Subject: Delivery robot for budget hotels

Hello,

We rent out and service equipment for budget hotel chains. At night a single receptionist can't leave the desk, so guests wait for towels and takeaway. We want an indoor delivery robot that takes one order at a time to the room door, finds its own way and calls the lift by radio. We would take 1,000 a year for three years. It should cost no more than 2,600 euros to build, including the share of the tools.

It carries 10 kg at up to 1 m/s. The largest parcel is 270 mm wide, 280 deep and 240 high, and stays locked away until the guest has identified himself at the robot. Nobody should have to reach below 550 mm. Opening may take 3 seconds, and must need no free floor in front. Guests pull at anything that moves, so allow for 100 N. Nothing that closes by itself may press a hand with more than 50 N.

It should stand within 500 x 500 mm, be no higher than 1,100, weigh no more than 50 kg empty, and turn round within a 700 mm circle in a lift. It meets tiles, carpet, 10 mm sills and 1:12 ramps, at 10 to 35 °C. It must stop short of stairs, and stay put on a ramp when its power fails. Anybody must be able to stop it. If it stands dead in a corridor, staff must be able to roll it away without tools.

It should run six hours between charges. Our dock exists: it touches the robot's back with two contacts, 100 mm apart and 164 mm above the floor, and gives 29.4 V at 5 A for a 24 V battery. Our technicians change batteries and boards on site, alone, with the robot standing.

Kind regards

The designer's answer:

**What the corridor asks in newtons**

I estimate 41 kg empty, so 51 kg laden. A 1:12 ramp pulls with 51 x 9.81 x 0.083 = 42 N. Speeding up at 0.5 m/s² adds 26 N, 67 N in all. An emergency stop from 1 m/s in 0.75 s needs 51 x 1.33 = 68 N. The guest's pull of 100 N sizes the door.

**Getting the parcel out without stooping or stepping back**

1. *One compartment, high above the drive.* It is 306 wide and 310 high at its mouth, 299 by 303 at the back, and 323 deep, with its floor at 610 mm.
2. *The door slides down, outside a panel that is set back 14 mm.* A hinged leaf of this width would swing more than 350 mm into the corridor. A door that rises by the same 280 mm would reach 925 + 280 = 1,205 mm, above the limit. The price is a slit down each side. Below the shut door a brush closes it, except for its lowest 28 mm.
3. *Two carriages a side, 150 apart, on 12 mm rails.* With 50 N a side at the door's top edge, the upper carriage takes 50 x (925 - 631) / 150 = 98 N; the rail is rated 3.72 kN.
4. *One worm gearmotor drives both sides* through two half shafts and toothed belts, so the door stays level. The worm also locks it. At 100 rpm the 24-tooth pulleys move it at 120 mm/s: 280 mm in 2.3 s.
5. *Current limits, then sensors.* At 0.49 N m the belts pull 0.49 / 0.0115 = 43 N. The moving parts weigh about 17 N, which leaves 26 N for a trapped hand. A soft edge above the opening and a light beam block rising, and a film switch on the rim blocks falling, all by wire.

**Turning in a lift and keeping grip on a sill**

6. *Drive wheels in the middle, a castor near each corner.* The farthest corner lies 270 mm from the centre, so the robot turns in 540 mm. With the axle 80 mm from the rear, the same body would sweep 778 mm.
7. *Each drive wheel is sprung.* On six rigid wheels, the front castors on a sill would lift the drive wheels clear. One spring, pressed from 101 to 67.8 mm at 2.9 N/mm, gives 96 N; with the wheel's own weight each tyre bears 130 N. Rubber stops allow 11 mm up and down.
8. *The slide leans back 15 degrees*, so the wheel gives way to a sill. Braking then takes 0.27 of its force off the tyres. At a friction of 0.3 that leaves 0.3 x 260 / 1.08 = 72 N, just above the 68 N needed.
9. *Hub motors, 5 N m rated.* The ramp needs 67 x 0.07 / 2 = 2.3 N m each, plus rolling resistance. A geared motor inboard would take the battery's place: the hub axles leave 164 mm between their ends, and the pack is 130 wide.

**Standing still when it must, rolling when it should**

10. *A spring-applied brake of 3 N m in each hub* holds 2 x 3 / 0.07 = 86 N against 42 N. A button in the back of the cap lifts both while it is held. If the pack has shut itself down, a small 24 V battery on the top frame feeds the button instead. It is checked at each service, with the pack unplugged.
11. *The stop button sits low in the front*, because the door covers everything from 278 to 925 mm in one position or the other, and the cap's front above it is lower than the button's 55 mm dish. Its head lies 2 mm behind the surface, in a dish, so walls don't press it. For people who can't bend down to its 152 mm there is a second one, in series, on the cap behind the screen.
12. *Floor sensors dip 30 degrees.* The front pair sees the floor 484 mm ahead of the castors. Stopping takes 1² / (2 x 1.33) = 0.375 m, which leaves 0.11 s at 1 m/s to react.
13. *The lidar looks out of a slot between base and tower*, over 240 degrees. A depth camera looks out below it.

**Six hours from one pack**

14. *24 V, 20 Ah.* 480 Wh over six hours is 80 W. Computers, display, lidar, camera, fan and lifted brakes take 49 W; the rest is for driving and losses.
15. *The pack slides out backward on two acetal runners*, behind a hatch with four screws.

**A price that allows moulds only where they pay**

16. *The shells are moulded.* Thermoformed shells need cheaper tools, but each would need trimming and bonded-on fixings. Over 3,000 robots, moulded bosses, ribs and flanges save that work. One mould makes both side shells.
17. *The frame needs no moulds or dies*: laser-cut plate, bent sheet and sawn bar. The base plate is 4.76 mm steel, low down where its mass helps; the plate above it is 3.04 mm aluminium.
18. *Slots take up warmth.* From 20 to 35 °C, the 360 mm between a side shell's middle and top screws grow by 360 x 80e-6 x 15 = 0.4 mm; the slots allow 1.5 either way.
19. *The cap is plastic*, so the antennas can lie under it, above the metal frame.

**Making**

- Moulded: base shells in PC-ABS; tower shells, liner and slot lining in ABS; diffusers in opal PC. All outer shells have 3 mm walls and draft. Holes across the pull are drilled, which spares slides in all moulds but the cargo liner's.
- Laser-cut, many also bent: plates, deck, shelf, top frame, door yoke, brackets, charging pads, and the acrylic sensor window. Bends need room beside holes.
- Sawn, turned or milled from stock bar: pillars, posts, rail struts, wheel carriers, bearing blocks.
- Die-cut: cargo mat and screen tape. Coiled: suspension springs.
- Five circuit boards: power, controller, door and two for the lights.
- Bought: hub motors, servo drive, castors, rails, gearmotor, belts, computers, sensors, touchscreen, battery.

**Cables**

- Keyed plugs can't go in the wrong way round. Some kinds serve several uses, such as XH2 for four supplies and the cargo lamp, so the leads carry labels. Where a mix-up could hurt someone, the plugs differ. The battery's XT60 lead ends in sleeves at the power board, the servo drive's in pins. Limit switches, light beam, safety edge, front floor sensors and rear floor sensors each have a number of ways that no other socket of their 2 mm pitch has, some of them left empty. Within a pair, swapped limit switches or beam heads keep the door from working, and left and right floor sensors do the same job. The film switch shares its kind with the front stop button only, and a swap keeps door and robot still. The brake release shares its kind with the door motor, but its button is fed through the one way that the motor's lead leaves empty, so a swap can't lift the brakes.
- Motor and brake leads have a loop for the suspension. The tower's harness runs up the left rear post, clear of the belts. Nothing electric rides on the door.

**Assembly and service**

1. Castors, battery guard, servo drive, wheels on their struts, pillars and springs go on the base plate.
2. The chassis plate follows with its boards, contacts and sensors.
3. The tower is built aside, bolted on and plugged in through a window in its deck.
4. Base shells, door, side shells, cap and rear cover close it. The battery goes in last.
5. For service, six screws free the rear cover. The same window then gives access to fuse, plugs, power board, controller and computer.

**Check against the brief**

The changes asked for in this text aren't in the model yet, and all of them hold up its release.

- Footprint and height: met, 418 x 442 x 1,023 mm over the buttons. Castors farther out make it up to 500 deep.
- Turning circle: met, 540 mm; with the base 500 deep, its corners lie 293 mm from the centre and sweep 586.
- Mass: 41 kg by estimate, up to 50 with ballast; to be weighed.
- Payload and speed: motor torque met; 1 m/s on the level and away from stairs only, as the map holds ramps and sills to 0.3 m/s and the floor near stairs to 0.5.
- Parcel: met; 299 mm wide at the narrowest, 321 deep behind the sill, 269 high through the opening.
- Reach: met for the parcel; the opening starts at 645 mm and the floor lies at 610. Met for the power switch and charging socket, which sit in the cap's back at 943; in the base's side they would lie at 222. Met for stopping by the button on the cap, as the front one lies at 152. Missed for technicians, as the battery hatch's screws lie at 68 and 112; whether the 550 mm cover service must be asked of the buyer. If they do, battery and boards must move above that height.
- Locked until opened: met by the worm, except that a hard downward pull is still to be tested. How the guest identifies himself at the touchscreen isn't shown, and must be settled before release.
- Opening: met, 2.3 s and no floor in front.
- 100 N pull: outward, met by the rails; the door should give about 9 mm, to be tested. Missed by the stance: 100 x 0.925 = 93 N m can tip the empty robot, which resists with 41 x 9.81 x 0.14 = 56 about its front castors. It must get up to 9 kg of ballast at the rear and castors 29 mm farther out, within 50 kg and 500 mm, and stronger drive springs to stop that mass. With the ballast 200 mm behind the middle, it resists with 50 x 9.81 x (0.14 + 0.029 + 0.036) = 101 N m at best; room for the ballast, and a pull that first tilts the robot on its springs, are to be tested. Leaning by the drive wheels' 11 mm over 169 uses up those 8 N m if the centre of mass lies above 0.25 m, so its height must be worked out, and the lower stops raised if need be. Downward, with the door's own 17 N, it puts 117 x 0.0115 = 1.3 N m on the worm gearmotor, which is rated 0.65 running and 1.3 at stall; to be tested. That leaves nothing in hand, so one rated 1.4 at the same 100 rpm must replace it, with its current limits set anew; its room on the deck is to be checked.
- 50 N on a hand: 26 N rising, about 34 N falling; to be tested.
- 10 mm sills: to be tested. From a standstill the two front castors, with about 60 N each, need 2 x 60 x 1.07 = 128 N to climb one; at a friction of 0.3 the tyres push with 85 N. If a run-up at 0.3 m/s doesn't carry it over, larger castors must. A square 20 mm step is beyond it.
- Carpet: torque met; even on a ramp 2 x 5 / 0.07 - 67 = 76 N are left for its drag, 15% of the laden weight.
- Holding on a ramp: met, 72 N of grip against 42 N, or 60 x 9.81 x 0.083 = 49 N with ballast.
- Stairs: met on paper, with 0.11 s in hand, or 0.08 s with the castors 29 mm farther out; to be tested. Slippery tiles use that up, so the map holds the speed to 0.5 m/s near stairs. At half the braking it then stops in 0.5² / (2 x 0.67) = 0.187 m, which leaves (0.484 - 0.029 - 0.187) / 0.5 = 0.54 s.
- Stopping by anybody: met by the two buttons; the front one alone, at 152 mm, would miss people who can't bend down.
- Rolling it away: met while the pack gives power. If the pack has shut itself down, met on paper: the release button's own battery holds 1.4 Ah, and the brakes take 2 x 0.25 = 0.5 A, which makes 2.8 hours. Whether it still lifts them when cold and some years old is to be tested.
- 10 to 35 °C: shell growth met; electronics to be tested.
- Six hours, radio range, and finding its own way by lidar and camera: to be tested.
- Dock: met, pads 100 mm apart at 164 mm.
- Service: met for the battery. The screws of the power and controller boards lie below the deck's window; lifting the power board out through it is to be tested. Met for the door board on the deck, reached from behind through the 267 mm between the deck's rear flange and the shelf. Missed for the light boards and the servo drive, since the base shells have screws underneath. Hooks must replace these; the drive's way out past the front pillar is to be tested.
- Cost: not costed, so the 2,600 euros aren't shown to be kept; parts, work and the tools' share must be added up before release. The shared side mould, the frame without dies and the bought hub motors serve it.

Two weak spots remain. The emergency stop has almost no spare grip at a friction of 0.3, so a slippery floor or a heavier robot lengthens it. And because the springs take load off the castors, a push of about 25 N at the screen rocks the empty robot. Both stay open: tyres with more grip must be found, so that the springs can press less.

design.py (build123d, millimetres) builds the pieces and their assembly, and ends with product, the parts list, where each made piece names the folder of its shop programs. Its other words: bodies: what moves as one, the first standing still; joins: how the copies of a body hold; joints: a tree, each at 0 in the pose drawn; stops: copies that meet at the end of a range; couples: gears, screws, belts and cables; rolls: how it runs on the floor; springs: their two ends; cables: drawn only; order: each copy with the way it comes from, and how far; show: about six seconds of the product at work; along: threaded on before the wire is fixed; bends: pressed aside as the other moves; carries: the load of its use; yearly: how many are made in a year; spec: the ratings, loads, sizes and flows of such a product; drives: what moves each axis; tools: tool points with their payload. Part 1 of 4:

FILE: design.py
"""Hotel delivery robot: a differential-drive base under a cargo tower whose door slides down. The front is -y."""
import math
from collections import defaultdict
from functools import cache

from build123d import *


def tan(degrees):
    return math.tan(math.radians(degrees))


SIDES = (-1, 1)
UP, DOWN, FRONT, BACK, RIGHT, LEFT = (0, 0, 1), (0, 0, -1), (0, -1, 0), (0, 1, 0), (1, 0, 0), (-1, 0, 0)
FAR = 260  # clear of the outline

# Stock and standard sizes
GA16, GA14, GA13, GA11, PLATE, THICK_PLATE = 1.52, 1.9, 2.28, 3.04, 4.76, 6.35
BAR_T, BAR_W, BAR_SQUARE, ROD_D = 12.7, 25.4, 38.1, 15.875
PITCH = {3: 0.5, 4: 0.7, 5: 0.8, 6: 1.0}  # ISO metric coarse
CLEAR = {3: 3.4, 4: 4.5, 5: 5.5, 6: 6.6}  # ISO 273 medium
CLINCH = {3: (4.2, 6.3, 1.5), 4: (5.4, 7.9, 2)}  # self-clinching nuts: hole, body, height
BLIND = {3: 8, 4: 10}  # depth of blind threads
LEAD_IN = 0.5

# Outline
HALF_W, HALF_D, CORNER_R, HEIGHT = 199, 220, 65, 1000
CORNER_X, CORNER_Y = HALF_W - CORNER_R, HALF_D - CORNER_R
BASE_CROWN, CAP_CROWN = 10, 2  # the sides swell over the drive wheels
WALL, DRAFT, BOSS_DRAFT, EDGE_R, SEAM = 3, 0.6, 1, 4, 1
RIB, BOSS_D, PILOT = 1.8, 7, 2.7  # bosses for 3.5 thread-forming screws

# Base shells
SKIRT_Z, SLOT_Z, SLOT_END_Y, SLOT_END_R = 35, 218, -55, 15
TOP_FLANGE, SKIRT_FLANGE, SKIRT_TAB_Y = 32, 8, 201
SKIRT_SCREWS = [(x, 208) for x in (-85, -40, 40, 85)]
STOP_Z, DISH_D, DISH_FLOOR_D, DISH_DEEP, STOP_HOLE = 152, 55, 46, 27, 22.5  # IEC 60947-5-1 panel hole, 22.3 to 22.7; the head lies 2 behind the front
WINDOW_Z, WINDOW_W, WINDOW_H, WINDOW_R, WINDOW_T = 199, 50, 21, 8, 2
BEZEL, BEZEL_DEEP = (66, 27, 13), 1  # a shallow bevel leads down to the window
WINDOW_SEAT = BEZEL_DEEP + WINDOW_T - HALF_D
LIGHT_Z0, LIGHT_Z1, LIGHT_X0, LIGHT_X1, LIGHT_END_Y, LIGHT_T = 156, 179, 79, 92, -148, 2.5
CREASE_TIP, CREASE_DEEP = (35, 98), 1.6
SWITCH_HOLE, SOCKET_HOLE = 19.5, 12.2
LAP, LAP_PLAY, LAP_TAPER, LAP_Z = 5, 0.1, 3, (40, 236)  # the rear shell's lip lies between the front shell's rebate and its ribs
LAP_RIB_Z, LAP_RIB_T, LAP_RIB_H, LAP_RIB_L = (50, 88, 126, 164, 202), 1.4, 3, 110

# Tower shells
RIM_Z0, RIM_Z1, RIM_LEDGE, SET_BACK = 245, 277, 24, 14
DOOR_Z0, DOOR_Z1, DOOR_TRAVEL, DOOR_FLANGE, DOOR_GAP = 558, 925, 280, 11.5, 1.5
SHOULDER_Z, NOTCH_X0, NOTCH_X1 = 908, 173, 188  # the door's top edge steps down to the side seam
PANEL_Z1 = 572  # behind the door
SIDE_X, SLIT_Z = 192.5, 314
BRUSH, BRUSH_Z = (7, WALL, 230), 342  # a brush closes each slit but for its lowest end
FLOAT = 3  # slots take up the long panels' shrinkage and warmth
EDGE_Z, EDGE_H, EDGE_T, STRIP_T, STRIP_W = 914, 15, 8.5, 0.6, 9  # pressure-sensitive edge behind the top of the door, and film on the rim below it
BROW_INSET, BROW_STEP_ANGLE, BROW_STEP_RUN, BROW_STEP_R = 5, 41, 25, 20  # the liner's brow backs that edge, and steps down round each corner
CAP_FRONT_Z, CAP_SLOPE, CAP_FALL, CAP_PEAK_R, CAP_EDGE_R = 963, 10, 5, 150, 5
CAP_PEAK_Y = (HEIGHT + 1 - CAP_FRONT_Z) / tan(CAP_SLOPE) - HALF_D
BEVEL, BEVEL_ARC = 24, [(-240, 951), (-10, 974), (240, 964)]  # side bevels: slope, and their lower edge
SCREEN_Y, GLASS, LCD, ACTIVE = -111, (260, 172, 1.8), (232, 150, 8), (217, 136)
TAPE_T, TAPE_OUTER, TAPE_INNER = 0.5, (GLASS[0] - 1, GLASS[1] - 1, 4.5), (LCD[0] + 5, LCD[1] + 6, 3)  # foam tape under the glass
SEAT_DEEP = GLASS[2] + TAPE_T
LCD_SCREWS = [(x, y) for x in (-100, 100) for y in (-45, 45)]
LINER_HALF, LINER_Z0, LINER_Z1, LINER_BACK, LINER_R = 153, 610, 920, 117, 14
VENT_Z, VENT_X, VENT_PITCH = 300, 60, 9
COVER_SCREW_Z = (360, 610, 860)
RELEASE_Z = 943  # a button in the back of the cap lifts the wheel brakes while it is held
SWITCH_X, SOCKET_X = -80, -40  # power switch and charging socket beside it, where nobody has to stoop
CAP_STOP_AT = (67, -62, 0)  # the second stop button, on the cap's rear slope; its contacts hang between the units in the head

# Chassis
PLATE_Z = SKIRT_Z + WALL
PLATE_TOP = PLATE_Z + PLATE
PILLAR_L, SPACER_L, END_THREAD = 134.3, 68, 14
UPPER_Z = PLATE_TOP + PILLAR_L
UPPER_TOP = UPPER_Z + GA11
PILLARS = [(s * 175, y) for s in SIDES for y in (-88, 88)] + [(0, -128)]
SPACERS = [(s * x, y) for s in SIDES for x, y in ((22, -128), (150, -35), (160, 125))]
SHELL_STAY, REAR_STAY, LINING_STAY, BOARD_STAY = 60, 58, 35, 8
SEAM_STAY_AT, REAR_STAY_AT = (186, 12), (120, 199)  # each shell is screwed down beside the seam, and the rear one also right behind the rear cover
LINING_STAYS = [(s * x, y) for s in SIDES for x, y in ((125, -165), (155, -105))]
BASE_TOP = UPPER_TOP + SHELL_STAY + WALL + (SEAM_STAY_AT[1] + 3) * tan(DRAFT)
LIDAR_Y, LIDAR_BASE, LIDAR_D, LIDAR_H = -175, 50, 44, 60  # it sees 240 degrees past the slot's ends
LIDAR_SCREWS = [(x, LIDAR_Y + y) for x in (-18, 18) for y in (-18, 18)]
MOUNT_SCREWS = [(x, y) for x in (-35, 35) for y in (-176, -154)]
CAMERA_Y, CAMERA_PITCH = -204, 62
UPPER_FRONT, PRONG_X, PRONG_W, PRONG_GAP = -186, 74, 16, 0.5  # two prongs of the chassis plate take knocks on the nose
UPPER_WAYS = [(-75, -95), (75, -95), (-35, 157)]  # cable holes
WAY_D, TOP_WAY_D = 32, 20

# Wheels and suspension
WHEEL_D, WHEEL_W, TRACK, AXLE_D, AXLE_FLATS, AXLE_END = 140, 45, 344, 15, 13, 90
AXLE_Z = WHEEL_D / 2
BRAKE_D, BRAKE_Z = 71, (-43.5, -24.5)  # the motor's own brake, inboard of the wheel's middle
# Each wheel rides on a ball slide that leans back, so that it gives way to a sill. Braking takes only tan(RAKE) of its force off the tyre.
RAKE, CARRIER_X, SLIDE_Y, SLIDE_Z = 15, 104, -31, 87.5
SLIDE = Plane((0, SLIDE_Y, SLIDE_Z), x_dir=(0, tan(RAKE), 1), z_dir=(0, 1, -tan(RAKE)))  # the carriage's face: x runs up the rail
CARRIER_W, CARRIER_H, CARRIER_BACK, CLAMP_GAP = 47.625, 44.45, 48, 0.3
CARRIER_Z = AXLE_Z - AXLE_FLATS / 2 + CLAMP_GAP
CARRIER_TOP = CARRIER_Z + CARRIER_H
CLAMP_SCREWS = [(x, y) for x in (-10, 10) for y in (-15, 15)]
GUIDE, GUIDE_L, GUIDE_H, GUIDE_HOLES, GUIDE_SINK = 15, 90, 24, (-30, 30), 5.3  # profile rail 15, flanged carriage
GUIDE_SCREWS, GUIDE_FLANGE = [(u, v) for u in (-15, 15) for v in (-19, 19)], 7
GROOVE_W, GROOVE_DEEP, DOWEL_X, DOWEL_D, DOWEL_L, DOWEL_IN = GUIDE + 0.05, 2.5, 8.5, 4, 10, 6
STRUT = SLIDE.offset(GROOVE_DEEP - GUIDE_H - BAR_W / 2)  # the middle of the bar that carries the rail from plate to plate
STRUT_ENDS = [Axis(STRUT.origin, STRUT.x_dir).intersect(Plane.XY.offset(z)) for z in (PLATE_TOP, UPPER_Z)]
STRUT_FEET, STRUT_HEADS = ([(s * CARRIER_X, end.Y) for s in SIDES] for end in STRUT_ENDS)
DOWELS = [(x + e * DOWEL_X, y) for x, y in STRUT_FEET for e in SIDES]
DOWEL_SLIP = 4.1  # reamed in the base plate, so that any strut drops into any plate
BUMP_Y, BUMP_D, BUMP_H, BUMP_STUD, STOP_BLOCK_H = 36, 16, 10, 10, 48  # rubber stops leave the wheel 11 up and 11 down
STROKE = [round(rise / SLIDE.x_dir.Z, 2) for rise in (PLATE_TOP + BUMP_H - CARRIER_Z, UPPER_Z - STOP_BLOCK_H - BUMP_H - CARRIER_TOP)]
SPRINGS, BUMPS = ([(s * CARRIER_X, y) for s in SIDES] for y in (0, BUMP_Y))
SEAT_D, SEAT_H, SPIGOT_D, SPRING_BLOCK_H, POCKET_D, POCKET_DEEP = 28, 5, 18.5, 15, 26.5, 4
SPRING_Z = CARRIER_TOP - POCKET_DEEP
SPRING_D, SPRING_WIRE, SPRING_COILS, SPRING_FREE = 25, 2.5, 12, 101  # 2.9 N/mm: with its own weight a wheel bears 130 N at rest
SPRING_L = UPPER_Z - SEAT_H - SPRING_Z
CASTER_X, CASTER_Y, CASTER_D, CASTER_H, TRAIL, CASTER_HOLE_R = 136, 160, 63, 86, 20, 54.5
CASTER_SCREWS = [(x, y) for x in (-24, 24) for y in (-24, 24)]  # 60 x 60 castor plate
BRACKET_W, BRACKET_WEB, BRACKET_FOOT, BRACKET_END, BRACKET_BEND, BRACKET_CORNER = 68, -55.5, -94, 48, 9, 12
PROP_X, PROP_L = 38, UPPER_Z - CASTER_H - THICK_PLATE  # a prop carries the bracket's outer end
BRACKET_SCREWS = [(-84, y) for y in (-20, 20)]

# Battery, boards and sensors
BATTERY, BATTERY_Y, BATTERY_PLAY = (130, 190, 90), 100, 1.5  # it slides out backward on two runners
BATTERY_BACK = BATTERY_Y + BATTERY[1] / 2
BATTERY_PLUG_X, BATTERY_PLUG_Z, BATTERY_PAD = 45, 79, (100, 30)
RUNNER_X, RUNNER_Y, RUNNER_H, RUNNER_LEAD_IN = 22, (5, 211), 9.525, 30
RUNNER_SCREWS = [(s * RUNNER_X, y) for s in SIDES for y in (25, 185)]
BATTERY_Z = PLATE_TOP + RUNNER_H
GUARD_H = RUNNER_H + BATTERY[2] + BATTERY_PLAY + GA16
GUARD_SCREWS = [(x, y) for x in (-80, 80) for y in (25, 100)]
HATCH, HATCH_Y, HATCH_Z, HATCH_SCREWS = (174, 95), HALF_D - WALL, 97.5, [(x, z) for x in (-79, 79) for z in (68, 112)]
DRIVE, DRIVE_Y, DRIVE_SCREWS = (126, 97, 31), -60, [(x, y) for x in (-69, 69) for y in (-35, 35)]
COMPUTER, COMPUTER_AT, COMPUTER_SCREWS = (110, 76, 30), (65, 106), [(x, y) for x in (-45, 45) for y in (-44, 44)]
SCREEN_PC, SCREEN_PC_AT, SCREEN_PC_SCREWS = (120, 80, 22), (-20, 65), [(x, y) for x in (-50, 50) for y in (-46, 46)]
RADIO, RADIO_AT, RADIO_SCREWS = (40, 56, 16), (115, 65), [(0, -34), (0, 34)]
RESERVE, RESERVE_AT, RESERVE_SCREWS = (38, 74, 38), (160, 55), [(0, -43), (0, 43)]  # lifts the wheel brakes when the main battery has shut itself down
# Floor sensors look down, outward and along the way: x, y and splay. The front pair meets the floor 480 ahead of the castors, outside the tyres' track.
FRONT_CLIFF, REAR_CLIFF, CLIFF_DIP = (137, -165, 10), (88, 186, 20), 30
CLIFF, CLIFF_PITCH, CLIFF_RISE, CLIFF_FEET, CLIFF_HOLE, CLIFF_WINDOW = (20, 12, 8), 28, 16, [(-12, -19), (12, -19)], 16, (20, 14)
DOCK, DOCK_Y, DOCK_SCREWS, DOCK_HOLE, DOCK_EYE_X = (48, 34, 26), 198, [(-30, -13), (30, -13)], 20, 17
DOCK_Z = UPPER_TOP + DOCK[2] / 2
PAD, PAD_X, PAD_SCREW_X, SINK_D = (60, 15), 50, 20, 9
PAD_Z = UPPER_Z - BAR_W / 2
HOLDER_W, HOLDER_Y, HOLDER_THREAD, HOLDER_SCREWS = 170, 216, 15, [(-PAD_X, 199), (PAD_X, 199)]
NUT_H, NUT_POCKET, WASHER = 3.2, (9, 4), (4.3, 9, 0.8)  # ISO 4032 and ISO 7089, M4
LUG_Y = HOLDER_Y - BAR_W - WASHER[2] - NUT_H  # pad and lug are each locked to the screw by nuts: no contact is pressed through the plastic
EARTH_AT = (10, 135)
PCB_T = 1.6
PLUGS = {"XT60": (15.5, 8.2, 22), "XT30": (10.2, 5.2, 16), **{f"XH{n}": (2.5 * n + 2.4, 5.8, 10) for n in range(2, 9)}, **{f"PH{n}": (2 * n + 1.9, 4.5, 8) for n in range(2, 10)}}
PLUG_PIECE = {kind: {"XT60": "Power plug", "XH4": "Signal plug"}.get(kind, f"Plug {kind}") for kind in PLUGS}
PLUG_PINS = {"XT60": (7.2, 4.5), "XT30": (5, 2.7)}  # pitch and hole
# outline, origin, screw holes, and plugs by reference
POWER_BOARD = dict(outline=[(-70, -69), (70, -69), (70, 55), (-70, 55)], at=(-76, 80), holes=[(x, y) for x in (-65, 65) for y in (-50, 50)], plugs={
    "J1": (-56, 38, "XT60"), "J2": (56, 38, "XT60"), "J3": (-58, 14, "XT30"), "J4": (-58, -2, "XT30"), "J5": (-59, -24, "XH5"), "J6": (-46, -48, "PH2"),
    "J7": (56, -26, "XH8"), "J8": (63, -12, "XH2"), "J9": (51, -12, "XH2"), "J10": (58, 12, "XH6"), "J11": (51, 0, "XH2"), "J12": (63, 0, "XH2"),
    "J13": (-59, -14, "XH3"), "J14": (58, 20.5, "XH3"), "J15": (-49, 26.5, "XH7")})
CONTROL_BOARD = dict(outline=[(-50, -42), (50, -42), (50, 42), (-50, 42)], at=(70, 12), holes=[(x, y) for x in (-45, 45) for y in (-37, 37)], plugs={
    "J1": (-36, 13, "XH8"), "J2": (40, 9, "XH4"), "J3": (-40, 25, "XH4"), "J4": (40, 25, "XH4"), "J5": (-28, -35, "PH6"), "J6": (-10, -35, "PH6"),
    "J7": (-40, -25, "PH4"), "J8": (40, -25, "PH4"), "J9": (22, 35, "XH4"), "J10": (-22, 35, "PH5"), "J11": (10, -35, "PH3"), "J12": (28, -35, "PH3")})
DOOR_BOARD = dict(outline=CONTROL_BOARD["outline"], at=(-80, -24), holes=CONTROL_BOARD["holes"], plugs={
    "J1": (38, 25, "XH6"), "J2": (40, 11, "XH4"), "J3": (38, -2, "XH7"), "J4": (38, -15, "PH9"), "J5": (-27, -35, "PH7"), "J6": (-9, -35, "PH7"),
    "J7": (9, -35, "PH8"), "J8": (28, -35, "PH8"), "J9": (-22, 35, "XH2"), "J10": (40, -26, "PH2")})
# The light boards hang level under the chassis plate and follow the front corners, past the castors' props; the left one is turned over.
LIGHT_BOARD_R, LIGHT_BOARD_Z = 56, UPPER_Z - BOARD_STAY - PCB_T / 2
LIGHT_BOARD = dict(outline=[(-50, -LIGHT_BOARD_R), (LIGHT_BOARD_R, -LIGHT_BOARD_R, LIGHT_BOARD_R), (LIGHT_BOARD_R, 5), (49, 5), (49, -14, 9), (-50, -14)],
                   at=(CORNER_X, -CORNER_Y), holes=[(-34, -21), (18, -21)], plugs={"J1": (-22, -37.5, "PH4")})

# Tower frame
DECK_Z = UPPER_TOP + SPACER_L
DECK_TOP = DECK_Z + GA13
POST_L, POST_OUT, FRONT_POST_Y, REAR_POST_Y, POST_SCREW_Y = 675, 175, -130, 175, 7
POST_X = POST_OUT - BAR_T / 2
POST_IN = POST_OUT - BAR_T
POST_FACE = FRONT_POST_Y - BAR_W / 2
POST_SCREWS = [(s * POST_X, y + e * POST_SCREW_Y) for s in SIDES for y in (FRONT_POST_Y, REAR_POST_Y) for e in SIDES]
FRAME_Z = DECK_TOP + POST_L
FRAME_TOP = FRAME_Z + GA16
FLANGE_FRONT, FLANGE_SIDE, FLANGE_BACK = -193, 180, 205  # a driver reaches the base shells' top screws beside the flanges
SHELF_Z, SHELF_T, SHELF_BACK, SHELF_SCREW_Z = 605, GA14, 132, 578.5
RIM_SCREWS = [(x, -178) for x in (-120, -50, 50, 120)]
PANEL_SCREWS = [(x, z) for z in (308, 552) for x in (-100, 100)]
APRON_SCREWS, LINER_SCREWS = [(x, 588) for x in (-70, 70)], [(x, 632) for x in (-80, 80)]
SIDE_SCREWS, TONGUE_SCREWS, TONGUE_T = [(y, z) for z in (294, SHELF_SCREW_Z) for y in (-55, 55)], [(y, 938) for y in (-40, 40)], 2.5
CAP_BOSS_Z, CAP_SCREWS, HOOKS, HOOK_SLIDE = 969, [(x, 170) for x in (-105, -35, 35, 105)], [(-170, -82), (170, -82)], 9
HARNESS, CLIP_Z = (-168, 148), (450, 750)
FAN_PITCH, SPEAKER_PITCH = 50, 42

# Door drive
RAIL_L, RAIL_PITCH, RAIL_H, CARRIAGE_L, CARRIAGE_PITCH = 475, 25, 13, 45.4, 20  # miniature rail 12, long carriage
CARRIAGE_Z, CARRIAGE_SPAN = 631, 150  # two carriages on each rail take a pull at the door's top
CARRIAGES = (CARRIAGE_Z, CARRIAGE_Z + CARRIAGE_SPAN)
RAIL_Z = CARRIAGE_Z + (CARRIAGE_SPAN - DOOR_TRAVEL) / 2
RAIL_HOLES = [k * RAIL_PITCH for k in range(-9, 10)]
BUFFER_D = 12
BUFFER_Z = [RAIL_Z + s * (DOOR_TRAVEL + CARRIAGE_SPAN + CARRIAGE_L + BUFFER_D) / 2 for s in SIDES]
YOKE_X, YOKE_Z, ARM_H, YOKE_END = POST_OUT + RAIL_H, (564, 890), 70, -100
YOKE_Y, YOKE_FLOAT = -210.5, 2  # its screws' heads pass 2.8 from the lower panel; slots in the arms set that gap
YOKE_SCREWS = [(x, z) for z in (580, 878) for x in (-110, 0, 110)]
DOOR_RIB_X = (-125, -75, -25, 25, 75, 125)
LIMIT_Z, BEAM_Z, BEAM_Y = (322, 810), 890, POST_FACE - 5
LEAD_X, LEAD_CLAMP_Z = (159, 173.5), (405, 530, 650, 770)  # the sensors' leads run up the posts' front faces
BELT_PITCH, BELT_W, PULLEY_TEETH, BELT_TEETH, BELT_BACK, BELT_LAND = 3, 9, 24, 400, 0.8, 0.38  # HTD 3M
PULLEY_R = PULLEY_TEETH * BELT_PITCH / (2 * math.pi)
BELT_SPAN = (BELT_TEETH - PULLEY_TEETH) * BELT_PITCH / 2
DOOR_TURN = math.degrees(DOOR_TRAVEL / PULLEY_R)
BELT_X, SHAFT_Y, SHAFT_RISE = 168.3, -88, 32
SHAFT_Z = DECK_TOP + SHAFT_RISE
IDLER_Z = SHAFT_Z + BELT_SPAN
IDLER_SCREW_Z = (840, 864)
GRIP_Y = SHAFT_Y - PULLEY_R - BELT_BACK  # the back of the belt's front run
GRIP_L, GRIP_PITCH, JAW_PITCH = 32, 15, 16
GEARBOX_HALF, GEARBOX_SCREWS = 16.5, [(x, y) for x in (-35, 13) for y in (-15, 15)]
SHAFT_D, SHAFT_X0, SHAFT_X1, JOURNAL_D, JOURNAL_L, SHAFT_FLAT = 11.112, 38, 175, 8, 36, (0.5, 21)
COUPLING_X, COUPLING_D, COUPLING_L, COUPLING_BORE_L, SET_SCREW_AT = 35, 20, 28, 11.5, 9
BEARING_X = {-1: SHAFT_X0 + JOURNAL_L, 1: SHAFT_X1 - JOURNAL_L}  # the inner and the outer shoulder
BEARING_D, BEARING_W, BLOCK_H, BLOCK_PITCH, BLOCK_BORE = 22, 7, 50, 26, 18  # ball bearing 608
BEARING_SEAT, BEARING_JOURNAL = BEARING_D - 0.02, JOURNAL_D - 0.03  # 22 N7; bearing and pulley slide onto the journal, the bearing with retaining compound


# ---------------------------------------------------------------- sketches and tool bodies

def square(pitch):
    return [(x * pitch / 2, y * pitch / 2) for x in SIDES for y in SIDES]


def shifted(points, by):
    return [(x + by[0], y + by[1]) for x, y in points]


def plan(inset=0, crown=0):
    """The outline from above: a rounded rectangle whose sides swell by crown."""
    r = CORNER_R - inset
    with BuildSketch() as outline:
        if crown:
            lean = 2 * math.atan(crown / CORNER_Y)
            x, y = CORNER_X + r * math.cos(lean), CORNER_Y + r * math.sin(lean)
            with BuildLine():
                for s in SIDES:
                    Line((-s * CORNER_X, -s * (CORNER_Y + r)), (s * CORNER_X, -s * (CORNER_Y + r)))
                    RadiusArc((s * CORNER_X, -s * (CORNER_Y + r)), (s * x, -s * y), -r)
                    ThreePointArc((s * x, -s * y), (s * (CORNER_X + r + crown), 0), (s * x, s * y))
                    RadiusArc((s * x, s * y), (s * CORNER_X, s * (CORNER_Y + r)), -r)
            make_face()
        else:
            RectangleRounded(2 * (CORNER_X + r), 2 * (CORNER_Y + r), r)
    return outline.sketch


def crown_radius(crown):
    return (crown**2 + CORNER_Y**2) / (2 * crown) + CORNER_R


def flank(y, crown):
    """Half width of a crowned side at y, and the sine of its lean there."""
    radius = crown_radius(crown)
    return HALF_W + crown - radius + math.sqrt(radius**2 - y**2), y / radius


def figure(*corners):
    """A polygon; a third number rounds that corner."""
    points = [c[:2] for c in corners]
    if sum(a[0] * b[1] - a[1] * b[0] for a, b in zip(points, points[1:] + points[:1])) < 0:
        points.reverse()
    with BuildSketch() as sketch:
        Polygon(*points, align=None)
        for u, v, radius in (c for c in corners if len(c) == 3):
            fillet(sketch.vertices().sort_by_distance((u, v, 0))[0], radius)
    return sketch.sketch


def mirrored(*half):
    """A figure from its right half."""
    return figure(*half, *[(-c[0], *c[1:]) for c in half[::-1]])


def rounded(w, h, r, at=(0, 0)):
    with BuildSketch() as sketch:
        with Locations(at):
            RectangleRounded(w, h, r)
    return sketch.sketch


def prism(sketch, axis, start, end):
    """A sketch drawn along "x" (as y, z), "y" (as x, z) or "z" (as x, y)."""
    plane, way = {"x": (Plane.YZ.offset(start), RIGHT), "y": (Plane.XZ.offset(-start), BACK), "z": (Plane.XY.offset(start), UP)}[axis]
    with BuildPart() as body:
        extrude(plane * sketch, amount=end - start, dir=way)
    return body.part


def taper(first, y0, second, y1):
    """A drafted body between two sketches (x, z)."""
    with BuildPart() as body:
        loft([Plane.XZ.offset(-y0) * first, Plane.XZ.offset(-y1) * second], ruled=True)
    return body.part


def block(x, y, z):
    return Solid.make_box(*(abs(b - a) for a, b in (x, y, z)), Plane((min(x), min(y), min(z))))


def pin(start, way, d, length):
    return Solid.make_cylinder(d / 2, length, Plane(start, z_dir=way))


def boss(tip, way, length, d=BOSS_D):
    """A drafted boss, from its tip to the wall."""
    return Solid.make_cone(d / 2, d / 2 + length * tan(BOSS_DRAFT), length, Plane(tip, z_dir=way))


def cored(mouth, way, d, grip, deep):
    """A screw's pilot, cored on with draft to the wall behind it."""
    return pin(mouth, way, d, grip).fuse(Solid.make_cone(d / 2, d / 2 - (deep - grip) * tan(BOSS_DRAFT), deep - grip, Plane(mouth, z_dir=way).offset(grip)))


def rib(a, b, way, high):
    """A drafted rib whose root runs from a to b."""
    run, tip = Vector(b) - Vector(a), RIB / 2 - high * tan(DRAFT)
    with BuildPart() as body:
        extrude(Plane(a, x_dir=way, z_dir=run) * figure((0, -RIB / 2), (high, -tip), (high, tip), (0, RIB / 2)), amount=run.length, dir=run.normalized())
    return body.part


def tapped(mouth, way, d, deep):
    """A blind tapped hole, drilled three pitches deeper than its thread."""
    return pin(mouth, way, d, deep).fuse(pin(mouth, way, d - PITCH[d], deep + 3 * PITCH[d]))


def folded(line, t, radius=None):
    """Section of bent sheet: one face follows the line, and the metal lies to its left."""
    points, radius = [Vector(p) for p in line], radius or t
    ways = [(b - a).normalized() for a, b in zip(points, points[1:])]
    near, far = [], []
    for p, before, after in zip(points, ways[:1] + ways, ways + ways[-1:]):
        q = p + Vector(UP).cross(before + after) * (t / (1 + before.dot(after)))
        turn = before.cross(after).Z
        near.append((p.X, p.Y, radius + t * (turn > 0)) if abs(turn) > 0.01 else (p.X, p.Y))
        far.append((q.X, q.Y, radius + t * (turn < 0)) if abs(turn) > 0.01 else (q.X, q.Y))
    return figure(*near, *far[::-1])


def turned(*profile):
    """A body of revolution about z, from (radius, z) corners."""
    with BuildPart() as body:
        revolve(Plane.XZ * figure(*profile), Axis.Z)
    return body.part


def ring(bore, outside, z0, z1):
    return turned((bore / 2, z0), (outside / 2, z0), (outside / 2, z1), (bore / 2, z1))


def slots(points, d, play, axis, span=(-HEIGHT, HEIGHT), upright=True):
    """Tool bodies for a pattern of slots along an axis."""
    with BuildSketch() as pattern:
        with Locations(*points):
            SlotCenterToCenter(play, d, rotation=90 * upright)
    return prism(pattern.sketch, axis, *span)


def cliff_foot(side, end):
    """Where a floor sensor's bracket stands: on the deck in front, on the chassis plate behind. It looks along its own y."""
    x, y, splay = FRONT_CLIFF if end < 0 else REAR_CLIFF
    return Pos(side * x, y, DECK_TOP if end < 0 else UPPER_TOP) * Rot(0, 0, 180 * (end < 0) - side * end * splay)


CLIFF_SEAT = Rot(-90 - CLIFF_DIP, 0, 0) * Pos(0, -CLIFF_RISE, 0)


def cliff_beam(side, end, plane):
    """Where a floor sensor's beam passes a plane."""
    return (cliff_foot(side, end) * CLIFF_SEAT).z_axis.intersect(plane)


def cliff_screws(end):
    return [tuple((cliff_foot(s, end) * Pos(*p)).position)[:2] for s in SIDES for p in CLIFF_FEET]


def edges_between(body, first, second):
    """The edges where a face of the first kind meets one of the second, by their normals."""
    kinds = [{e for f in body.faces() if kind(f.normal_at()) for e in f.edges()} for kind in (first, second)]
    return [e for e in body.edges() if e in kinds[0] and e in kinds[1]]


# ---------------------------------------------------------------- base shells

def half_plan(end, inset):
    """One half of the base from above. Its sides leave the seam straight, at the draft angle."""
    radius, lean = crown_radius(BASE_CROWN) - inset, math.degrees(2 * math.atan(BASE_CROWN / CORNER_Y))
    start, way = Vector(radius, 0).rotate(Axis.Z, DRAFT) + (HALF_W + BASE_CROWN - inset - radius, 0), Vector(BACK).rotate(Axis.Z, DRAFT)
    with BuildSketch() as outline:
        with BuildLine():
            straight = Line(start - way * 20, start)
            side = JernArc(start, way, radius, lean - DRAFT)
            corner = JernArc(side @ 1, side % 1, CORNER_R - inset, 90 - lean)
            mirror(about=Plane.YZ)
            for p in (straight @ 0, corner @ 1):
                Line(p, (-p.X, p.Y))
        make_face()
    return outline.sketch.rotate(Axis.Z, 180 * (end < 0))


def base_body(end, inset):
    """The front (-1) or rear (1) half of the base, solid. With an inset: the room inside it."""
    rise = FAR * tan(DRAFT)
    low, high = SKIRT_Z + inset - (HALF_D - EDGE_R) * tan(DRAFT), BASE_TOP - inset
    seam = -end if inset else end * SEAM / 4
    if end > 0:
        top = [(FAR, high - rise)]
    else:
        y, floor = SLOT_END_Y + inset, SLOT_Z - inset
        top = [(-FAR, floor - (FAR - HALF_D) * tan(DRAFT)), (y, floor + (HALF_D + y) * tan(DRAFT), SLOT_END_R + inset), (y, high + y * tan(DRAFT), 6 - inset)]
    with BuildPart() as body:
        add(prism(half_plan(end, inset), "z", 0, FAR))
        add(prism(figure((seam, low), (end * FAR, low + rise), *top, (seam, high)), "x", -FAR, FAR), mode=Mode.INTERSECT)
        walls = [f for f in body.faces() if f.bounding_box().size.Z > 100 and abs(f.center().Y) > 5]
        fillet([e for f in walls for e in f.edges() if e.bounding_box().size.Z < 100], EDGE_R - inset)
    return body.part


def base_openings(end):
    """What is left open inside the top flange and inside the skirt's flange."""
    under = prism(plan(SKIRT_FLANGE, BASE_CROWN), "z", 20, 60) & block((-FAR, FAR), (-SKIRT_TAB_Y, SKIRT_TAB_Y), (0, FAR))
    above = prism(plan(TOP_FLANGE, BASE_CROWN), "z", SLOT_Z - 5, FAR)
    if end < 0:
        above = above.fuse(pin((0, LIDAR_Y, SLOT_Z - 5), UP, LIDAR_D + 3, 20))
    return [under, above, *[pin((s * CASTER_X, end * CASTER_Y, 20), UP, 2 * CASTER_HOLE_R, 20) for s in SIDES]]  # the castors swing through the flange


def light_zone(side, grow, lean=1):
    """The outline of a light strip, grown and drawn back through the corner. It narrows to the rear."""
    y0, y1 = -HALF_D - 1, LIGHT_END_Y + (grow if grow > -1 else 2 * grow)
    slant = (LIGHT_X1 - LIGHT_X0) / (LIGHT_Z1 - LIGHT_Z0)
    ends = []
    for g in (grow, grow - lean * (y1 - y0) * tan(DRAFT)):
        back = g * math.hypot(1, slant)
        ends.append(figure((LIGHT_X0 - back - g * slant, LIGHT_Z0 - g), (FAR, LIGHT_Z0 - g), (FAR, LIGHT_Z1 + g), (LIGHT_X1 - back + g * slant, LIGHT_Z1 + g, 8 + g)))
    zone = taper(ends[0], y0, ends[1], y1)
    return zone if side > 0 else zone.mirror(Plane.YZ)


def base_layer(outer, inner):
    return prism(plan(outer, BASE_CROWN), "z", 100, 200) - prism(plan(inner, BASE_CROWN), "z", 90, 210)


def crease(side, back):
    """The facet under a light strip: its steep edge draws the V round the stop button, and fades out."""
    x, z = LIGHT_X0 + 4, LIGHT_Z0 + 2
    slope = (LIGHT_X0 - CREASE_TIP[0]) / (LIGHT_Z0 - CREASE_TIP[1])
    a, b, c, d = [Vector(side * u, -HALF_D + back + deep, v) for u, deep, v in ((CREASE_TIP[0], 0, CREASE_TIP[1]), (LIGHT_X0 + 2 * slope, 0, z), (CORNER_X - 2, 0, z), (x, CREASE_DEEP, z))]
    return Solid(Shell([Face(Wire.make_polygon(corners)) for corners in ((a, b, c), (a, d, b), (a, c, d), (b, d, c))])).fix()


def dish(grow):
    cone = turned((0, -1), (DISH_D / 2 + grow + 0.4, -1), (DISH_FLOOR_D / 2 + 0.7 * grow, DISH_DEEP + grow, 2 + grow), (0, DISH_DEEP + grow))
    return Plane((0, -HALF_D, STOP_Z), z_dir=BACK) * cone


def window_outline(grow):
    return rounded(WINDOW_W + 2 * grow, WINDOW_H + 2 * grow, WINDOW_R + grow, (0, WINDOW_Z))


SEAM_X = HALF_W + BASE_CROWN - WALL  # inside the base's sides


def lap(inside, play):
    """The tapered lip down both side seams, from that far inside the wall to its middle. With play: the rebate for it."""
    root, tip, ends = SEAM / 4, -LAP - 3 * play, []
    for y in (root, tip):
        thin = (root - y) * tan(DRAFT if play else LAP_TAPER) - play
        x0, x1, z0, z1 = SEAM_X - inside + thin, SEAM_X + WALL / 2 - thin, LAP_Z[0] + thin, LAP_Z[1] - thin
        ends += [figure((x0, z0), (x1, z0), (x1, z1), (x0, z1)), y]
    lip = taper(*ends)
    return [lip, lip.mirror(Plane.YZ)]


def lap_rib(side, z):
    """It backs the lip, and fades into the swell of the side."""
    y0, y1, grow, half = -SEAM / 4, -LAP_RIB_L, LAP_RIB_L * tan(DRAFT), LAP_RIB_T / 2
    tip, root = side * (SEAM_X - LAP_RIB_H), side * (SEAM_X + WALL)
    with BuildPart() as body:
        add(prism(figure((y0, z - half), (y0, z + half), (y1, z + half + grow), (y1, z - half - grow)), "x", -FAR, FAR))
        add(prism(figure((tip, y0), (root, y0), (root, y1), (tip - side * grow, y1)), "z", 0, FAR), mode=Mode.INTERSECT)
    return body.part


def shell_screws(end):
    """Where the heads bear: under the skirt, and on the top flange."""
    under = [(x, end * y, SKIRT_Z - (HALF_D - EDGE_R - y + 3) * tan(DRAFT)) for x, y in SKIRT_SCREWS]
    above = [(s * x, end * y, BASE_TOP - (y - 3) * tan(DRAFT)) for x, y in [SEAM_STAY_AT] + [REAR_STAY_AT] * (end > 0) for s in SIDES]
    return under, above


def shell_holes(end):
    return [pin((x, y, z - 5), UP, CLEAR[4], 10) for row in shell_screws(end) for x, y, z in row]


@cache
def base_front_skin():
    with BuildPart() as skin:
        add(base_body(-1, 0))
        add(dish(0), mode=Mode.SUBTRACT)
        add(taper(rounded(*BEZEL, (0, WINDOW_Z)), -HALF_D, window_outline(0.2), BEZEL_DEEP - HALF_D), mode=Mode.SUBTRACT)
        add(prism(window_outline(0.2), "y", -FAR, WINDOW_SEAT), mode=Mode.SUBTRACT)
        add(prism(window_outline(-2.5), "y", -FAR, WINDOW_SEAT + 2), mode=Mode.SUBTRACT)
        for side in SIDES:
            add(light_zone(side, 0) & base_layer(-5, LIGHT_T), mode=Mode.SUBTRACT)  # seat of the diffuser
            add(light_zone(side, -3) & base_layer(-5, 2 * LIGHT_T), mode=Mode.SUBTRACT)
            add(crease(side, 0), mode=Mode.SUBTRACT)
    return skin.part


def make_base_front_shell(drilled=True):
    with BuildPart() as room:
        add(base_body(-1, WALL))
        add(dish(WALL), mode=Mode.SUBTRACT)
        add(prism(window_outline(2.5), "y", -FAR, WINDOW_SEAT + 2), mode=Mode.SUBTRACT)
        for side in SIDES:
            add(light_zone(side, 2.5) & base_layer(1, 2 * LIGHT_T), mode=Mode.SUBTRACT)
            add(rib((side * 62, 2 - HALF_D, 48), (side * 62, 2 - HALF_D, SLOT_Z), BACK, 9), mode=Mode.SUBTRACT)
        add(lap(1, LAP_PLAY))  # rebate and ribs at the seam, and a slot in each rib
        add([lap_rib(side, z) for side in SIDES for z in LAP_RIB_Z], mode=Mode.SUBTRACT)
        add(lap(-LAP_PLAY, LAP_PLAY))
    with BuildPart() as shell:
        add(base_front_skin())
        add(room.part, mode=Mode.SUBTRACT)
        add(base_openings(-1), mode=Mode.SUBTRACT)
        if drilled:
            add(shell_holes(-1), mode=Mode.SUBTRACT)
            add(pin((0, -HALF_D, STOP_Z), BACK, STOP_HOLE, DISH_DEEP + WALL), mode=Mode.SUBTRACT)
    return shell.part


@cache
def base_rear_skin():
    with BuildPart() as skin:
        add(base_body(1, 0))
        eyes = [cliff_beam(s, 1, Plane.XZ.offset(WALL / 2 - HALF_D)) for s in SIDES]
        with BuildSketch(Plane.XZ.offset(-HALF_D)):  # battery hatch, charging pads, sensors and air inlets
            with Locations((0, HATCH_Z)):
                RectangleRounded(HATCH[0] + 2 * SEAM, HATCH[1] + 2 * SEAM, 5 + SEAM)
            with Locations(*[(s * PAD_X, PAD_Z) for s in SIDES]):
                RectangleRounded(PAD[0] + 2 * SEAM, PAD[1] + 2 * SEAM, 3)
            with Locations(*[(p.X, p.Z) for p in eyes]):
                RectangleRounded(*CLIFF_WINDOW, 4)
            with Locations(*[(s * DOCK_EYE_X, DOCK_Z) for s in SIDES]):
                Circle(3)
            with Locations((-58, 210), (58, 210)):
                with GridLocations(0, VENT_PITCH, 1, 5):
                    SlotOverall(60, 4)
        extrude(amount=WALL, mode=Mode.SUBTRACT)
    return skin.part


def make_base_rear_shell(drilled=True):
    with BuildPart() as room:
        add(base_body(1, WALL))
        add([rib((x, HALF_D - 2, 48), (x, HALF_D - 2, BASE_TOP), FRONT, 9) for x in (-128, 128)], mode=Mode.SUBTRACT)
    with BuildPart() as shell:
        add(base_rear_skin())
        add(room.part, mode=Mode.SUBTRACT)
        add(base_openings(1), mode=Mode.SUBTRACT)
        add(lap(-LAP_PLAY, 0))
        if drilled:
            add(shell_holes(1), mode=Mode.SUBTRACT)
            add(pin((0, HALF_D, DOCK_Z), FRONT, DOCK_HOLE, WALL), mode=Mode.SUBTRACT)
    return shell.part


def make_right_diffuser():
    with BuildPart() as diffuser:
        add(base_layer(0, LIGHT_T))
        add(light_zone(1, -0.2), mode=Mode.INTERSECT)
    return diffuser.part


def make_left_diffuser():
    with BuildPart() as diffuser:
        add(make_right_diffuser())
        mirror(about=Plane.YZ, mode=Mode.REPLACE)
    return diffuser.part


def make_sensor_window():
    with BuildPart() as window:
        with BuildSketch():
            RectangleRounded(WINDOW_W, WINDOW_H, WINDOW_R)
        extrude(amount=WINDOW_T)
    return window.part


LINING_Z, LINING_T = UPPER_TOP + LINING_STAY, 2.5


def lining_wedge(back):
    """What lies behind the V-shaped wall of the lidar slot."""
    return mirrored((30, LIDAR_Y + 32 + back), (FAR, LIDAR_Y + 154 + back), (FAR, FAR))


def make_slot_lining():
    high = DECK_Z - 1
    with BuildPart() as lining:
        add(prism(plan(TOP_FLANGE + 0.6, BASE_CROWN), "z", LINING_Z, LINING_Z + LINING_T))
        add(prism(lining_wedge(3), "z", LINING_Z, high), mode=Mode.SUBTRACT)
        sections = []
        for z, thin in ((LINING_Z + LINING_T, 0), (high, 0.5)):  # the wall closes the slot behind the scanned sector
            with BuildSketch(Plane.XY.offset(z), mode=Mode.PRIVATE) as wall:
                add(lining_wedge(thin))
                add(lining_wedge(3 - thin), mode=Mode.SUBTRACT)
                Rectangle(2 * (174 - thin), 2 * FAR, mode=Mode.INTERSECT)
            sections.append(wall.sketch)
        loft(sections, ruled=True)
        with BuildSketch(Plane.XY.offset(LINING_Z)):
            with Locations((0, LIDAR_Y - 10)):
                SlotCenterToCenter(20, LIDAR_D + 3, rotation=90)
            with Locations(*LINING_STAYS):
                Circle(CLEAR[4] / 2)
        extrude(amount=LINING_T, mode=Mode.SUBTRACT)
    return lining.part


# ---------------------------------------------------------------- tower shells

def wrap(end, inset, z0, z1, edge=0, past=0):
    """A solid that covers the front (-1) or the back (1) with both corners, drafted top and bottom."""
    rise = (FAR - CORNER_Y) * tan(DRAFT)
    y = end * (CORNER_Y - past)
    with BuildPart() as body:
        add(prism(plan(inset), "z", z0 - 1, z1 + 1))
        add(prism(figure((y, z0), (end * FAR, z0 + rise), (end * FAR, z1 - rise), (y, z1)), "x", -FAR, FAR), mode=Mode.INTERSECT)
        if edge:
            fillet(edges_between(body.part, lambda n: abs(n.Z) > 0.9, lambda n: abs(n.Z) < 0.1 and end * n.Y > -0.5), edge)
    return body.part


def inside_flanges(inset):
    return prism(plan(inset), "z", 0, HEIGHT)


@cache
def rim_skin():
    return wrap(-1, 0, RIM_Z0 - 0.3, RIM_Z1, EDGE_R)


RIM_EYES = [cliff_beam(s, -1, Plane.XY.offset(RIM_Z0 + WALL / 2)) for s in SIDES]  # the floor sensors look out through the rim's underside


def make_tower_rim(drilled=True):
    with BuildPart() as room:
        add(wrap(-1, WALL, RIM_Z0 - 0.3 + WALL, RIM_Z1 - WALL, EDGE_R - WALL, 1))
        add([rib((x, 2 - HALF_D, RIM_Z0), (x, 2 - HALF_D, RIM_Z1), BACK, 20) for x in (-120, -40, 40, 120)], mode=Mode.SUBTRACT)
    with BuildPart() as rim:
        add(rim_skin())
        add(room.part, mode=Mode.SUBTRACT)
        add(prism(plan(RIM_LEDGE), "z", RIM_Z1 - 10, RIM_Z1 + 1), mode=Mode.SUBTRACT)
        if drilled:
            add([pin((x, y, RIM_Z0 - 2), UP, CLEAR[4], 8) for x, y in RIM_SCREWS], mode=Mode.SUBTRACT)
            add([pin((p.X, p.Y, RIM_Z0 - 2), UP, CLIFF_HOLE, 8) for p in RIM_EYES], mode=Mode.SUBTRACT)
    return rim.part


PANEL_Y = SET_BACK - HALF_D


@cache
def lower_panel_skin():
    return wrap(-1, SET_BACK, RIM_Z1 + 0.2, PANEL_Z1)


def make_lower_panel():
    with BuildPart() as room:
        add(wrap(-1, SET_BACK + WALL, RIM_Z1 + 0.2 + WALL, PANEL_Z1 - WALL, past=1))
        add([rib((x, PANEL_Y + 2, RIM_Z1), (x, PANEL_Y + 2, PANEL_Z1), BACK, 6.5) for x in (-120, -40, 40, 120)], mode=Mode.SUBTRACT)
        add([boss((x, FLANGE_FRONT, z), FRONT, 12) for x, z in PANEL_SCREWS], mode=Mode.SUBTRACT)
        add([pin((x, FLANGE_FRONT, z), FRONT, PILOT, 10) for x, z in PANEL_SCREWS])
    with BuildPart() as panel:
        add(lower_panel_skin())
        add(room.part, mode=Mode.SUBTRACT)
        for z in (RIM_Z1, PANEL_Z1):
            add(prism(plan(SET_BACK + 9), "z", z - 6, z + 6), mode=Mode.SUBTRACT)
    return panel.part


def door_outline(grow):
    """The door from the front: its top corners step down to the side seam."""
    x = grow * 0.45
    return mirrored((FAR, DOOR_Z0 - 20), (FAR, SHOULDER_Z + grow), (NOTCH_X1 + x, SHOULDER_Z + grow), (NOTCH_X0 + x, DOOR_Z1 + grow))


@cache
def door_skin():
    deep = CORNER_R + 2
    with BuildPart() as skin:
        add(wrap(-1, 0, DOOR_Z0, DOOR_Z1 + 20, 2.5))
        add(taper(door_outline(-deep * tan(DRAFT)), -HALF_D - 1, door_outline(0), deep - HALF_D), mode=Mode.INTERSECT)
    return skin.part


def make_door():
    """Its top edge has no flange: it rises in front of the safety edge from seam to seam."""
    root, seat, top = 2 - HALF_D, YOKE_Y - GA14, YOKE_Z[1] + RIB
    with BuildPart() as ribs:  # they bear on the yoke; the level one closes the gap over it
        add([rib((x, root, DOOR_Z0), (x, root, EDGE_Z), BACK, YOKE_Y - root) for x in DOOR_RIB_X])
        add(prism(figure((root, DOOR_Z0), (seat, DOOR_Z0), (seat, top), (YOKE_Y, top), (root, EDGE_Z)), "x", -FAR, FAR), mode=Mode.INTERSECT)
        add(rib((-FLANGE_SIDE, root, top), (FLANGE_SIDE, root, top), BACK, CORNER_R / 2) - inside_flanges(HALF_D + YOKE_Y))
    with BuildPart() as room:
        add(wrap(-1, WALL, DOOR_Z0 + WALL, DOOR_Z1 + 20, past=1))
        add(ribs.part, mode=Mode.SUBTRACT)
        add([boss((x, seat, z), FRONT, 8, 8) for x, z in YOKE_SCREWS], mode=Mode.SUBTRACT)
        add([pin((x, seat, z), FRONT, 4, 5) for x, z in YOKE_SCREWS])  # for M3 heat-set inserts
    with BuildPart() as door:
        add(door_skin())
        add(room.part, mode=Mode.SUBTRACT)
        add(inside_flanges(DOOR_FLANGE), mode=Mode.SUBTRACT)
    return door.part


COVER_SEAT = REAR_POST_Y + BAR_W / 2
COVER_SCREWS = [(s * POST_X, COVER_SEAT + WALL, z) for s in SIDES for z in COVER_SCREW_Z]
COVER_Z0 = RIM_Z0 - 2


@cache
def rear_cover_skin():
    with BuildPart() as skin:
        add(wrap(1, 0, COVER_Z0, SHOULDER_Z + 0.8, 1.5))
        add([boss(p, BACK, 30, 9.5) for p in COVER_SCREWS], mode=Mode.SUBTRACT)
        add(slots([(x, z) for x, _, z in COVER_SCREWS], 5, FLOAT / 2, "y", (COVER_SEAT, COVER_SEAT + WALL)), mode=Mode.SUBTRACT)
        with BuildSketch(Plane.XZ.offset(-HALF_D)):  # grilles of fan and loudspeaker
            with Locations((0, VENT_Z)):
                with GridLocations(2 * VENT_X, VENT_PITCH, 2, 7):
                    SlotOverall(64, 4)
        extrude(amount=WALL, mode=Mode.SUBTRACT)
    return skin.part


def make_rear_cover():
    with BuildPart() as room:
        add(wrap(1, WALL, COVER_Z0 + WALL, SHOULDER_Z + 0.8 - WALL, past=1))
        add([rib((x, HALF_D - 2, COVER_Z0), (x, HALF_D - 2, SHOULDER_Z), FRONT, 6.5) for x in (-115, 0, 115)], mode=Mode.SUBTRACT)
        add([rib((-115, HALF_D - 2, z), (115, HALF_D - 2, z), FRONT, 6) for z in COVER_SCREW_Z], mode=Mode.SUBTRACT)
        add([boss((x, COVER_SEAT, z), BACK, 32, 14.5) for x, _, z in COVER_SCREWS], mode=Mode.SUBTRACT)
    with BuildPart() as cover:
        add(rear_cover_skin())
        add(room.part, mode=Mode.SUBTRACT)
        for z in (COVER_Z0, SHOULDER_Z):
            add(prism(plan(9), "z", z - 6, z + 6), mode=Mode.SUBTRACT)
    return cover.part


SIDE_HALF = CORNER_Y - SEAM

def side_body(inset):
    """The right side of the tower, solid: crowned like the base below and like the cap above."""
    x0, y, lean = SIDE_X - bool(inset), SIDE_HALF - inset, 30 * tan(BOSS_DRAFT)
    z0, z1 = RIM_Z0 - 0.5 + inset, SHOULDER_Z + 0.8 - inset
    with BuildPart() as body:
        for z, crown in ((RIM_Z0 - 2, BASE_CROWN), (SHOULDER_Z + 2, CAP_CROWN)):
            x = flank(CORNER_Y, crown)[0] - inset
            with BuildSketch(Plane.XY.offset(z)):
                with BuildLine():
                    ThreePointArc((x, -CORNER_Y), (HALF_W + crown - inset, 0), (x, CORNER_Y))
                    Polyline((x, CORNER_Y), (x0 - 5, CORNER_Y), (x0 - 5, -CORNER_Y), (x, -CORNER_Y))
                make_face()
        loft(ruled=True)
        add(prism(figure((x0, -y), (x0 + 30, lean - y), (x0 + 30, y - lean), (x0, y)), "z", 0, HEIGHT), mode=Mode.INTERSECT)
        add(prism(figure((x0, z0), (x0 + 30, z0 + lean), (x0 + 30, z1 - lean), (x0, z1)), "y", -FAR, FAR), mode=Mode.INTERSECT)
    return body.part


@cache
def side_skin():
    top = TONGUE_SCREWS[0][1] + 8
    with BuildPart() as skin:
        add(side_body(0))
        add(prism(mirrored((125, SHOULDER_Z - 1), (110, top, 6)), "x", SIDE_X, SIDE_X + TONGUE_T))  # tongue under the cap
        add(slots(TONGUE_SCREWS, CLEAR[4], FLOAT, "x", (SIDE_X, SIDE_X + WALL)), mode=Mode.SUBTRACT)
    return skin.part


def make_side_shell():
    with BuildPart() as shell:
        add(side_skin())
        add(side_body(WALL), mode=Mode.SUBTRACT)
        for y, z in SIDE_SCREWS:
            below, above = flank(y, BASE_CROWN)[0], flank(y, CAP_CROWN)[0]
            length = below + (above - below) * (z - RIM_Z0) / (SHOULDER_Z - RIM_Z0) - 2 - FLANGE_SIDE
            add(boss((FLANGE_SIDE, y, z), RIGHT, length))
            add(cored((FLANGE_SIDE, y, z), RIGHT, PILOT, 9, length - 1), mode=Mode.SUBTRACT)
        for z in (380, 510, 640, 770):  # ribs
            add(rib((HALF_W + BASE_CROWN, -CORNER_Y, z), (HALF_W + BASE_CROWN, CORNER_Y, z), LEFT, 15) & side_body(WALL / 2))
        for end in SIDES:  # the edge flange closes the slit below the travel of the yoke's arms
            y = end * (SIDE_HALF - WALL / 2)
            add(rib((SIDE_X, y, RIM_Z1), (SIDE_X, y, SLIT_Z), LEFT, SIDE_X - HALF_W + SET_BACK))
    return shell.part


def tub(grow, front):
    """The cargo space, which narrows to the rear."""
    ends = []
    for y in (front, LINER_BACK + grow):
        g = grow - (y - PANEL_Y) * tan(DRAFT)
        ends += [rounded(2 * (LINER_HALF + g), LINER_Z1 - LINER_Z0 + 2 * g, LINER_R + g, (0, (LINER_Z0 + LINER_Z1) / 2)), y]
    with BuildPart() as body:
        add(taper(*ends))
        fillet(body.faces().sort_by(Axis.Y)[-1].edges(), 5 + grow)
    return body.part


def under_brow(rise):
    """All that lies under the liner's brow, raised by rise. It follows the door's top edge, and falls to the rear at the draft angle."""
    high, half = EDGE_Z + EDGE_H + rise, BROW_STEP_RUN / 2
    low = high - DOOR_Z1 + SHOULDER_Z
    with BuildPart() as body:
        with BuildSketch(Plane((CORNER_X, -CORNER_Y, 0), x_dir=(1, tan(BROW_STEP_ANGLE), 0), z_dir=(tan(BROW_STEP_ANGLE), -1, 0))):
            add(figure((-FAR, 0), (FAR, 0), (FAR, low), (half, low, BROW_STEP_R), (-half, high, BROW_STEP_R), (-FAR, high)))
        extrude(amount=FAR, both=True)
        split(bisect_by=Plane.YZ)
        mirror(about=Plane.YZ)
    return body.part.rotate(Axis((0, PANEL_Y, EDGE_Z), RIGHT), -DRAFT)


LAMP_WAY = (-120, 902)


def make_cargo_liner(drilled=True):
    back, middle = LINER_BACK + WALL, (LINER_Z0 + LINER_Z1) / 2
    with BuildPart() as liner:
        add(wrap(-1, SET_BACK, PANEL_Z1 + 0.5, HEIGHT))  # the fascia carries on the lower panel's face
        add(wrap(-1, BROW_INSET, PANEL_Z1, HEIGHT) - under_brow(0))
        add(under_brow(WALL), mode=Mode.INTERSECT)
        add(inside_flanges(SET_BACK + WALL), mode=Mode.SUBTRACT)
        add(tub(WALL, PANEL_Y - 1) & inside_flanges(SET_BACK + 1))
        for x in (-110, -37, 37, 110):  # skids that rest on the shelf
            add(rib((x, PANEL_Y + 1, LINER_Z0 + 2), (x, LINER_BACK - 8, LINER_Z0 + 2), DOWN, LINER_Z0 + 2 - SHELF_Z))
        add(tub(0, PANEL_Y - 2), mode=Mode.SUBTRACT)
        add([boss((x, FLANGE_FRONT, z), FRONT, 11) for x, z in APRON_SCREWS])
        add([pin((x, FLANGE_FRONT, z), FRONT, PILOT, 10) for x, z in APRON_SCREWS], mode=Mode.SUBTRACT)
        add([boss((x, SHELF_BACK, z), FRONT, SHELF_BACK - back + 1) for x, z in LINER_SCREWS])
        add([pin((x, SHELF_BACK, z), FRONT, PILOT, SHELF_BACK - back) for x, z in LINER_SCREWS], mode=Mode.SUBTRACT)
        add(boss((0, SHELF_BACK, middle), FRONT, SHELF_BACK - back + 1, 5))  # stub of the sprue
        add(pin((LAMP_WAY[0], LINER_BACK - 1, LAMP_WAY[1]), BACK, 6, 5), mode=Mode.SUBTRACT)
        if drilled:
            add(pin((-POST_IN, BEAM_Y, BEAM_Z), RIGHT, 6, 2 * POST_IN), mode=Mode.SUBTRACT)  # light beam across the opening
    return liner.part


MAT, MAT_R, MAT_Y = (270, 300, 2), 12, -41
SILL_L, SILL_LEG, SILL_T = 2 * CORNER_X, 12.7, 1.6


def make_cargo_mat():
    with BuildPart() as mat:
        with BuildSketch():
            RectangleRounded(MAT[0], MAT[1], MAT_R)
        extrude(amount=MAT[2])
    return mat.part


def make_cargo_sill():  # an angle along the front of the floor keeps the cargo off the door
    with BuildPart() as sill:
        with BuildSketch(Plane.YZ):
            add(figure((0, 0), (SILL_LEG, 0), (SILL_LEG, SILL_T), (SILL_T, SILL_T), (SILL_T, SILL_LEG), (0, SILL_LEG)))
        extrude(amount=SILL_L / 2, both=True)
    return sill.part


CAP_Z = SHOULDER_Z + DOOR_GAP
SCREEN = Plane((0, SCREEN_Y, CAP_FRONT_Z + (HALF_D + SCREEN_Y) * tan(CAP_SLOPE)), x_dir=RIGHT, z_dir=(0, -tan(CAP_SLOPE), 1))
CAP_BACK = Plane((0, 100, HEIGHT + 1 - (100 - CAP_PEAK_Y) * tan(CAP_FALL)), x_dir=RIGHT, z_dir=(0, tan(CAP_FALL), 1))
RELEASE_SEAT, SWITCH_SEAT, SOCKET_SEAT = [Plane((x, HALF_D - (RELEASE_Z - CAP_Z) * tan(DRAFT), RELEASE_Z), x_dir=RIGHT, z_dir=(0, 1, tan(DRAFT))) for x in (0, SWITCH_X, SOCKET_X)]
CAP_STOP_SEAT = Plane(CAP_BACK.from_local_coords(CAP_STOP_AT), x_dir=RIGHT, z_dir=CAP_BACK.z_dir)


def cap_body(inset):
    low, peak = CAP_Z - bool(inset), HEIGHT + 1 - inset
    roof = figure((-FAR, low - 5), (FAR, low - 5), (FAR, peak - (FAR - CAP_PEAK_Y) * tan(CAP_FALL)), (CAP_PEAK_Y, peak, CAP_PEAK_R), (-FAR, peak - (FAR + CAP_PEAK_Y) * tan(CAP_SLOPE)))
    arc = [(y, z - 1.1 * inset) for y, z in BEVEL_ARC]
    with BuildSketch() as bevel:
        with BuildLine():
            ThreePointArc(*arc)
            Polyline(arc[2], (arc[2][0], HEIGHT + 60), (arc[0][0], HEIGHT + 60), arc[0])
        make_face()
    with BuildPart() as body:
        loft([Plane.XY.offset(low + h) * plan(inset + h * tan(DRAFT), CAP_CROWN) for h in (0, 100)], ruled=True)
        add(prism(roof, "x", -FAR, FAR), mode=Mode.INTERSECT)
        for side in SIDES:
            extrude(Plane.YZ.offset(side * HALF_W) * bevel.sketch, amount=90, dir=Vector(side, 0, -tan(BEVEL)).normalized(), both=True, mode=Mode.SUBTRACT)
        fillet(edges_between(body.part, lambda n: n.Z > 0.5, lambda n: abs(n.Z) < 0.1), CAP_EDGE_R - inset)
    return body.part


def cap_notch():
    return prism(door_outline(DOOR_GAP), "y", -FAR - 50, -CORNER_Y)


def screen_cut(w, h, r, level):
    """Rises straight up from a rectangle that lies so far under the screen's face."""
    with BuildPart() as body:
        extrude(SCREEN.offset(-level) * rounded(w, h, r), amount=12, dir=UP)
    return body.part
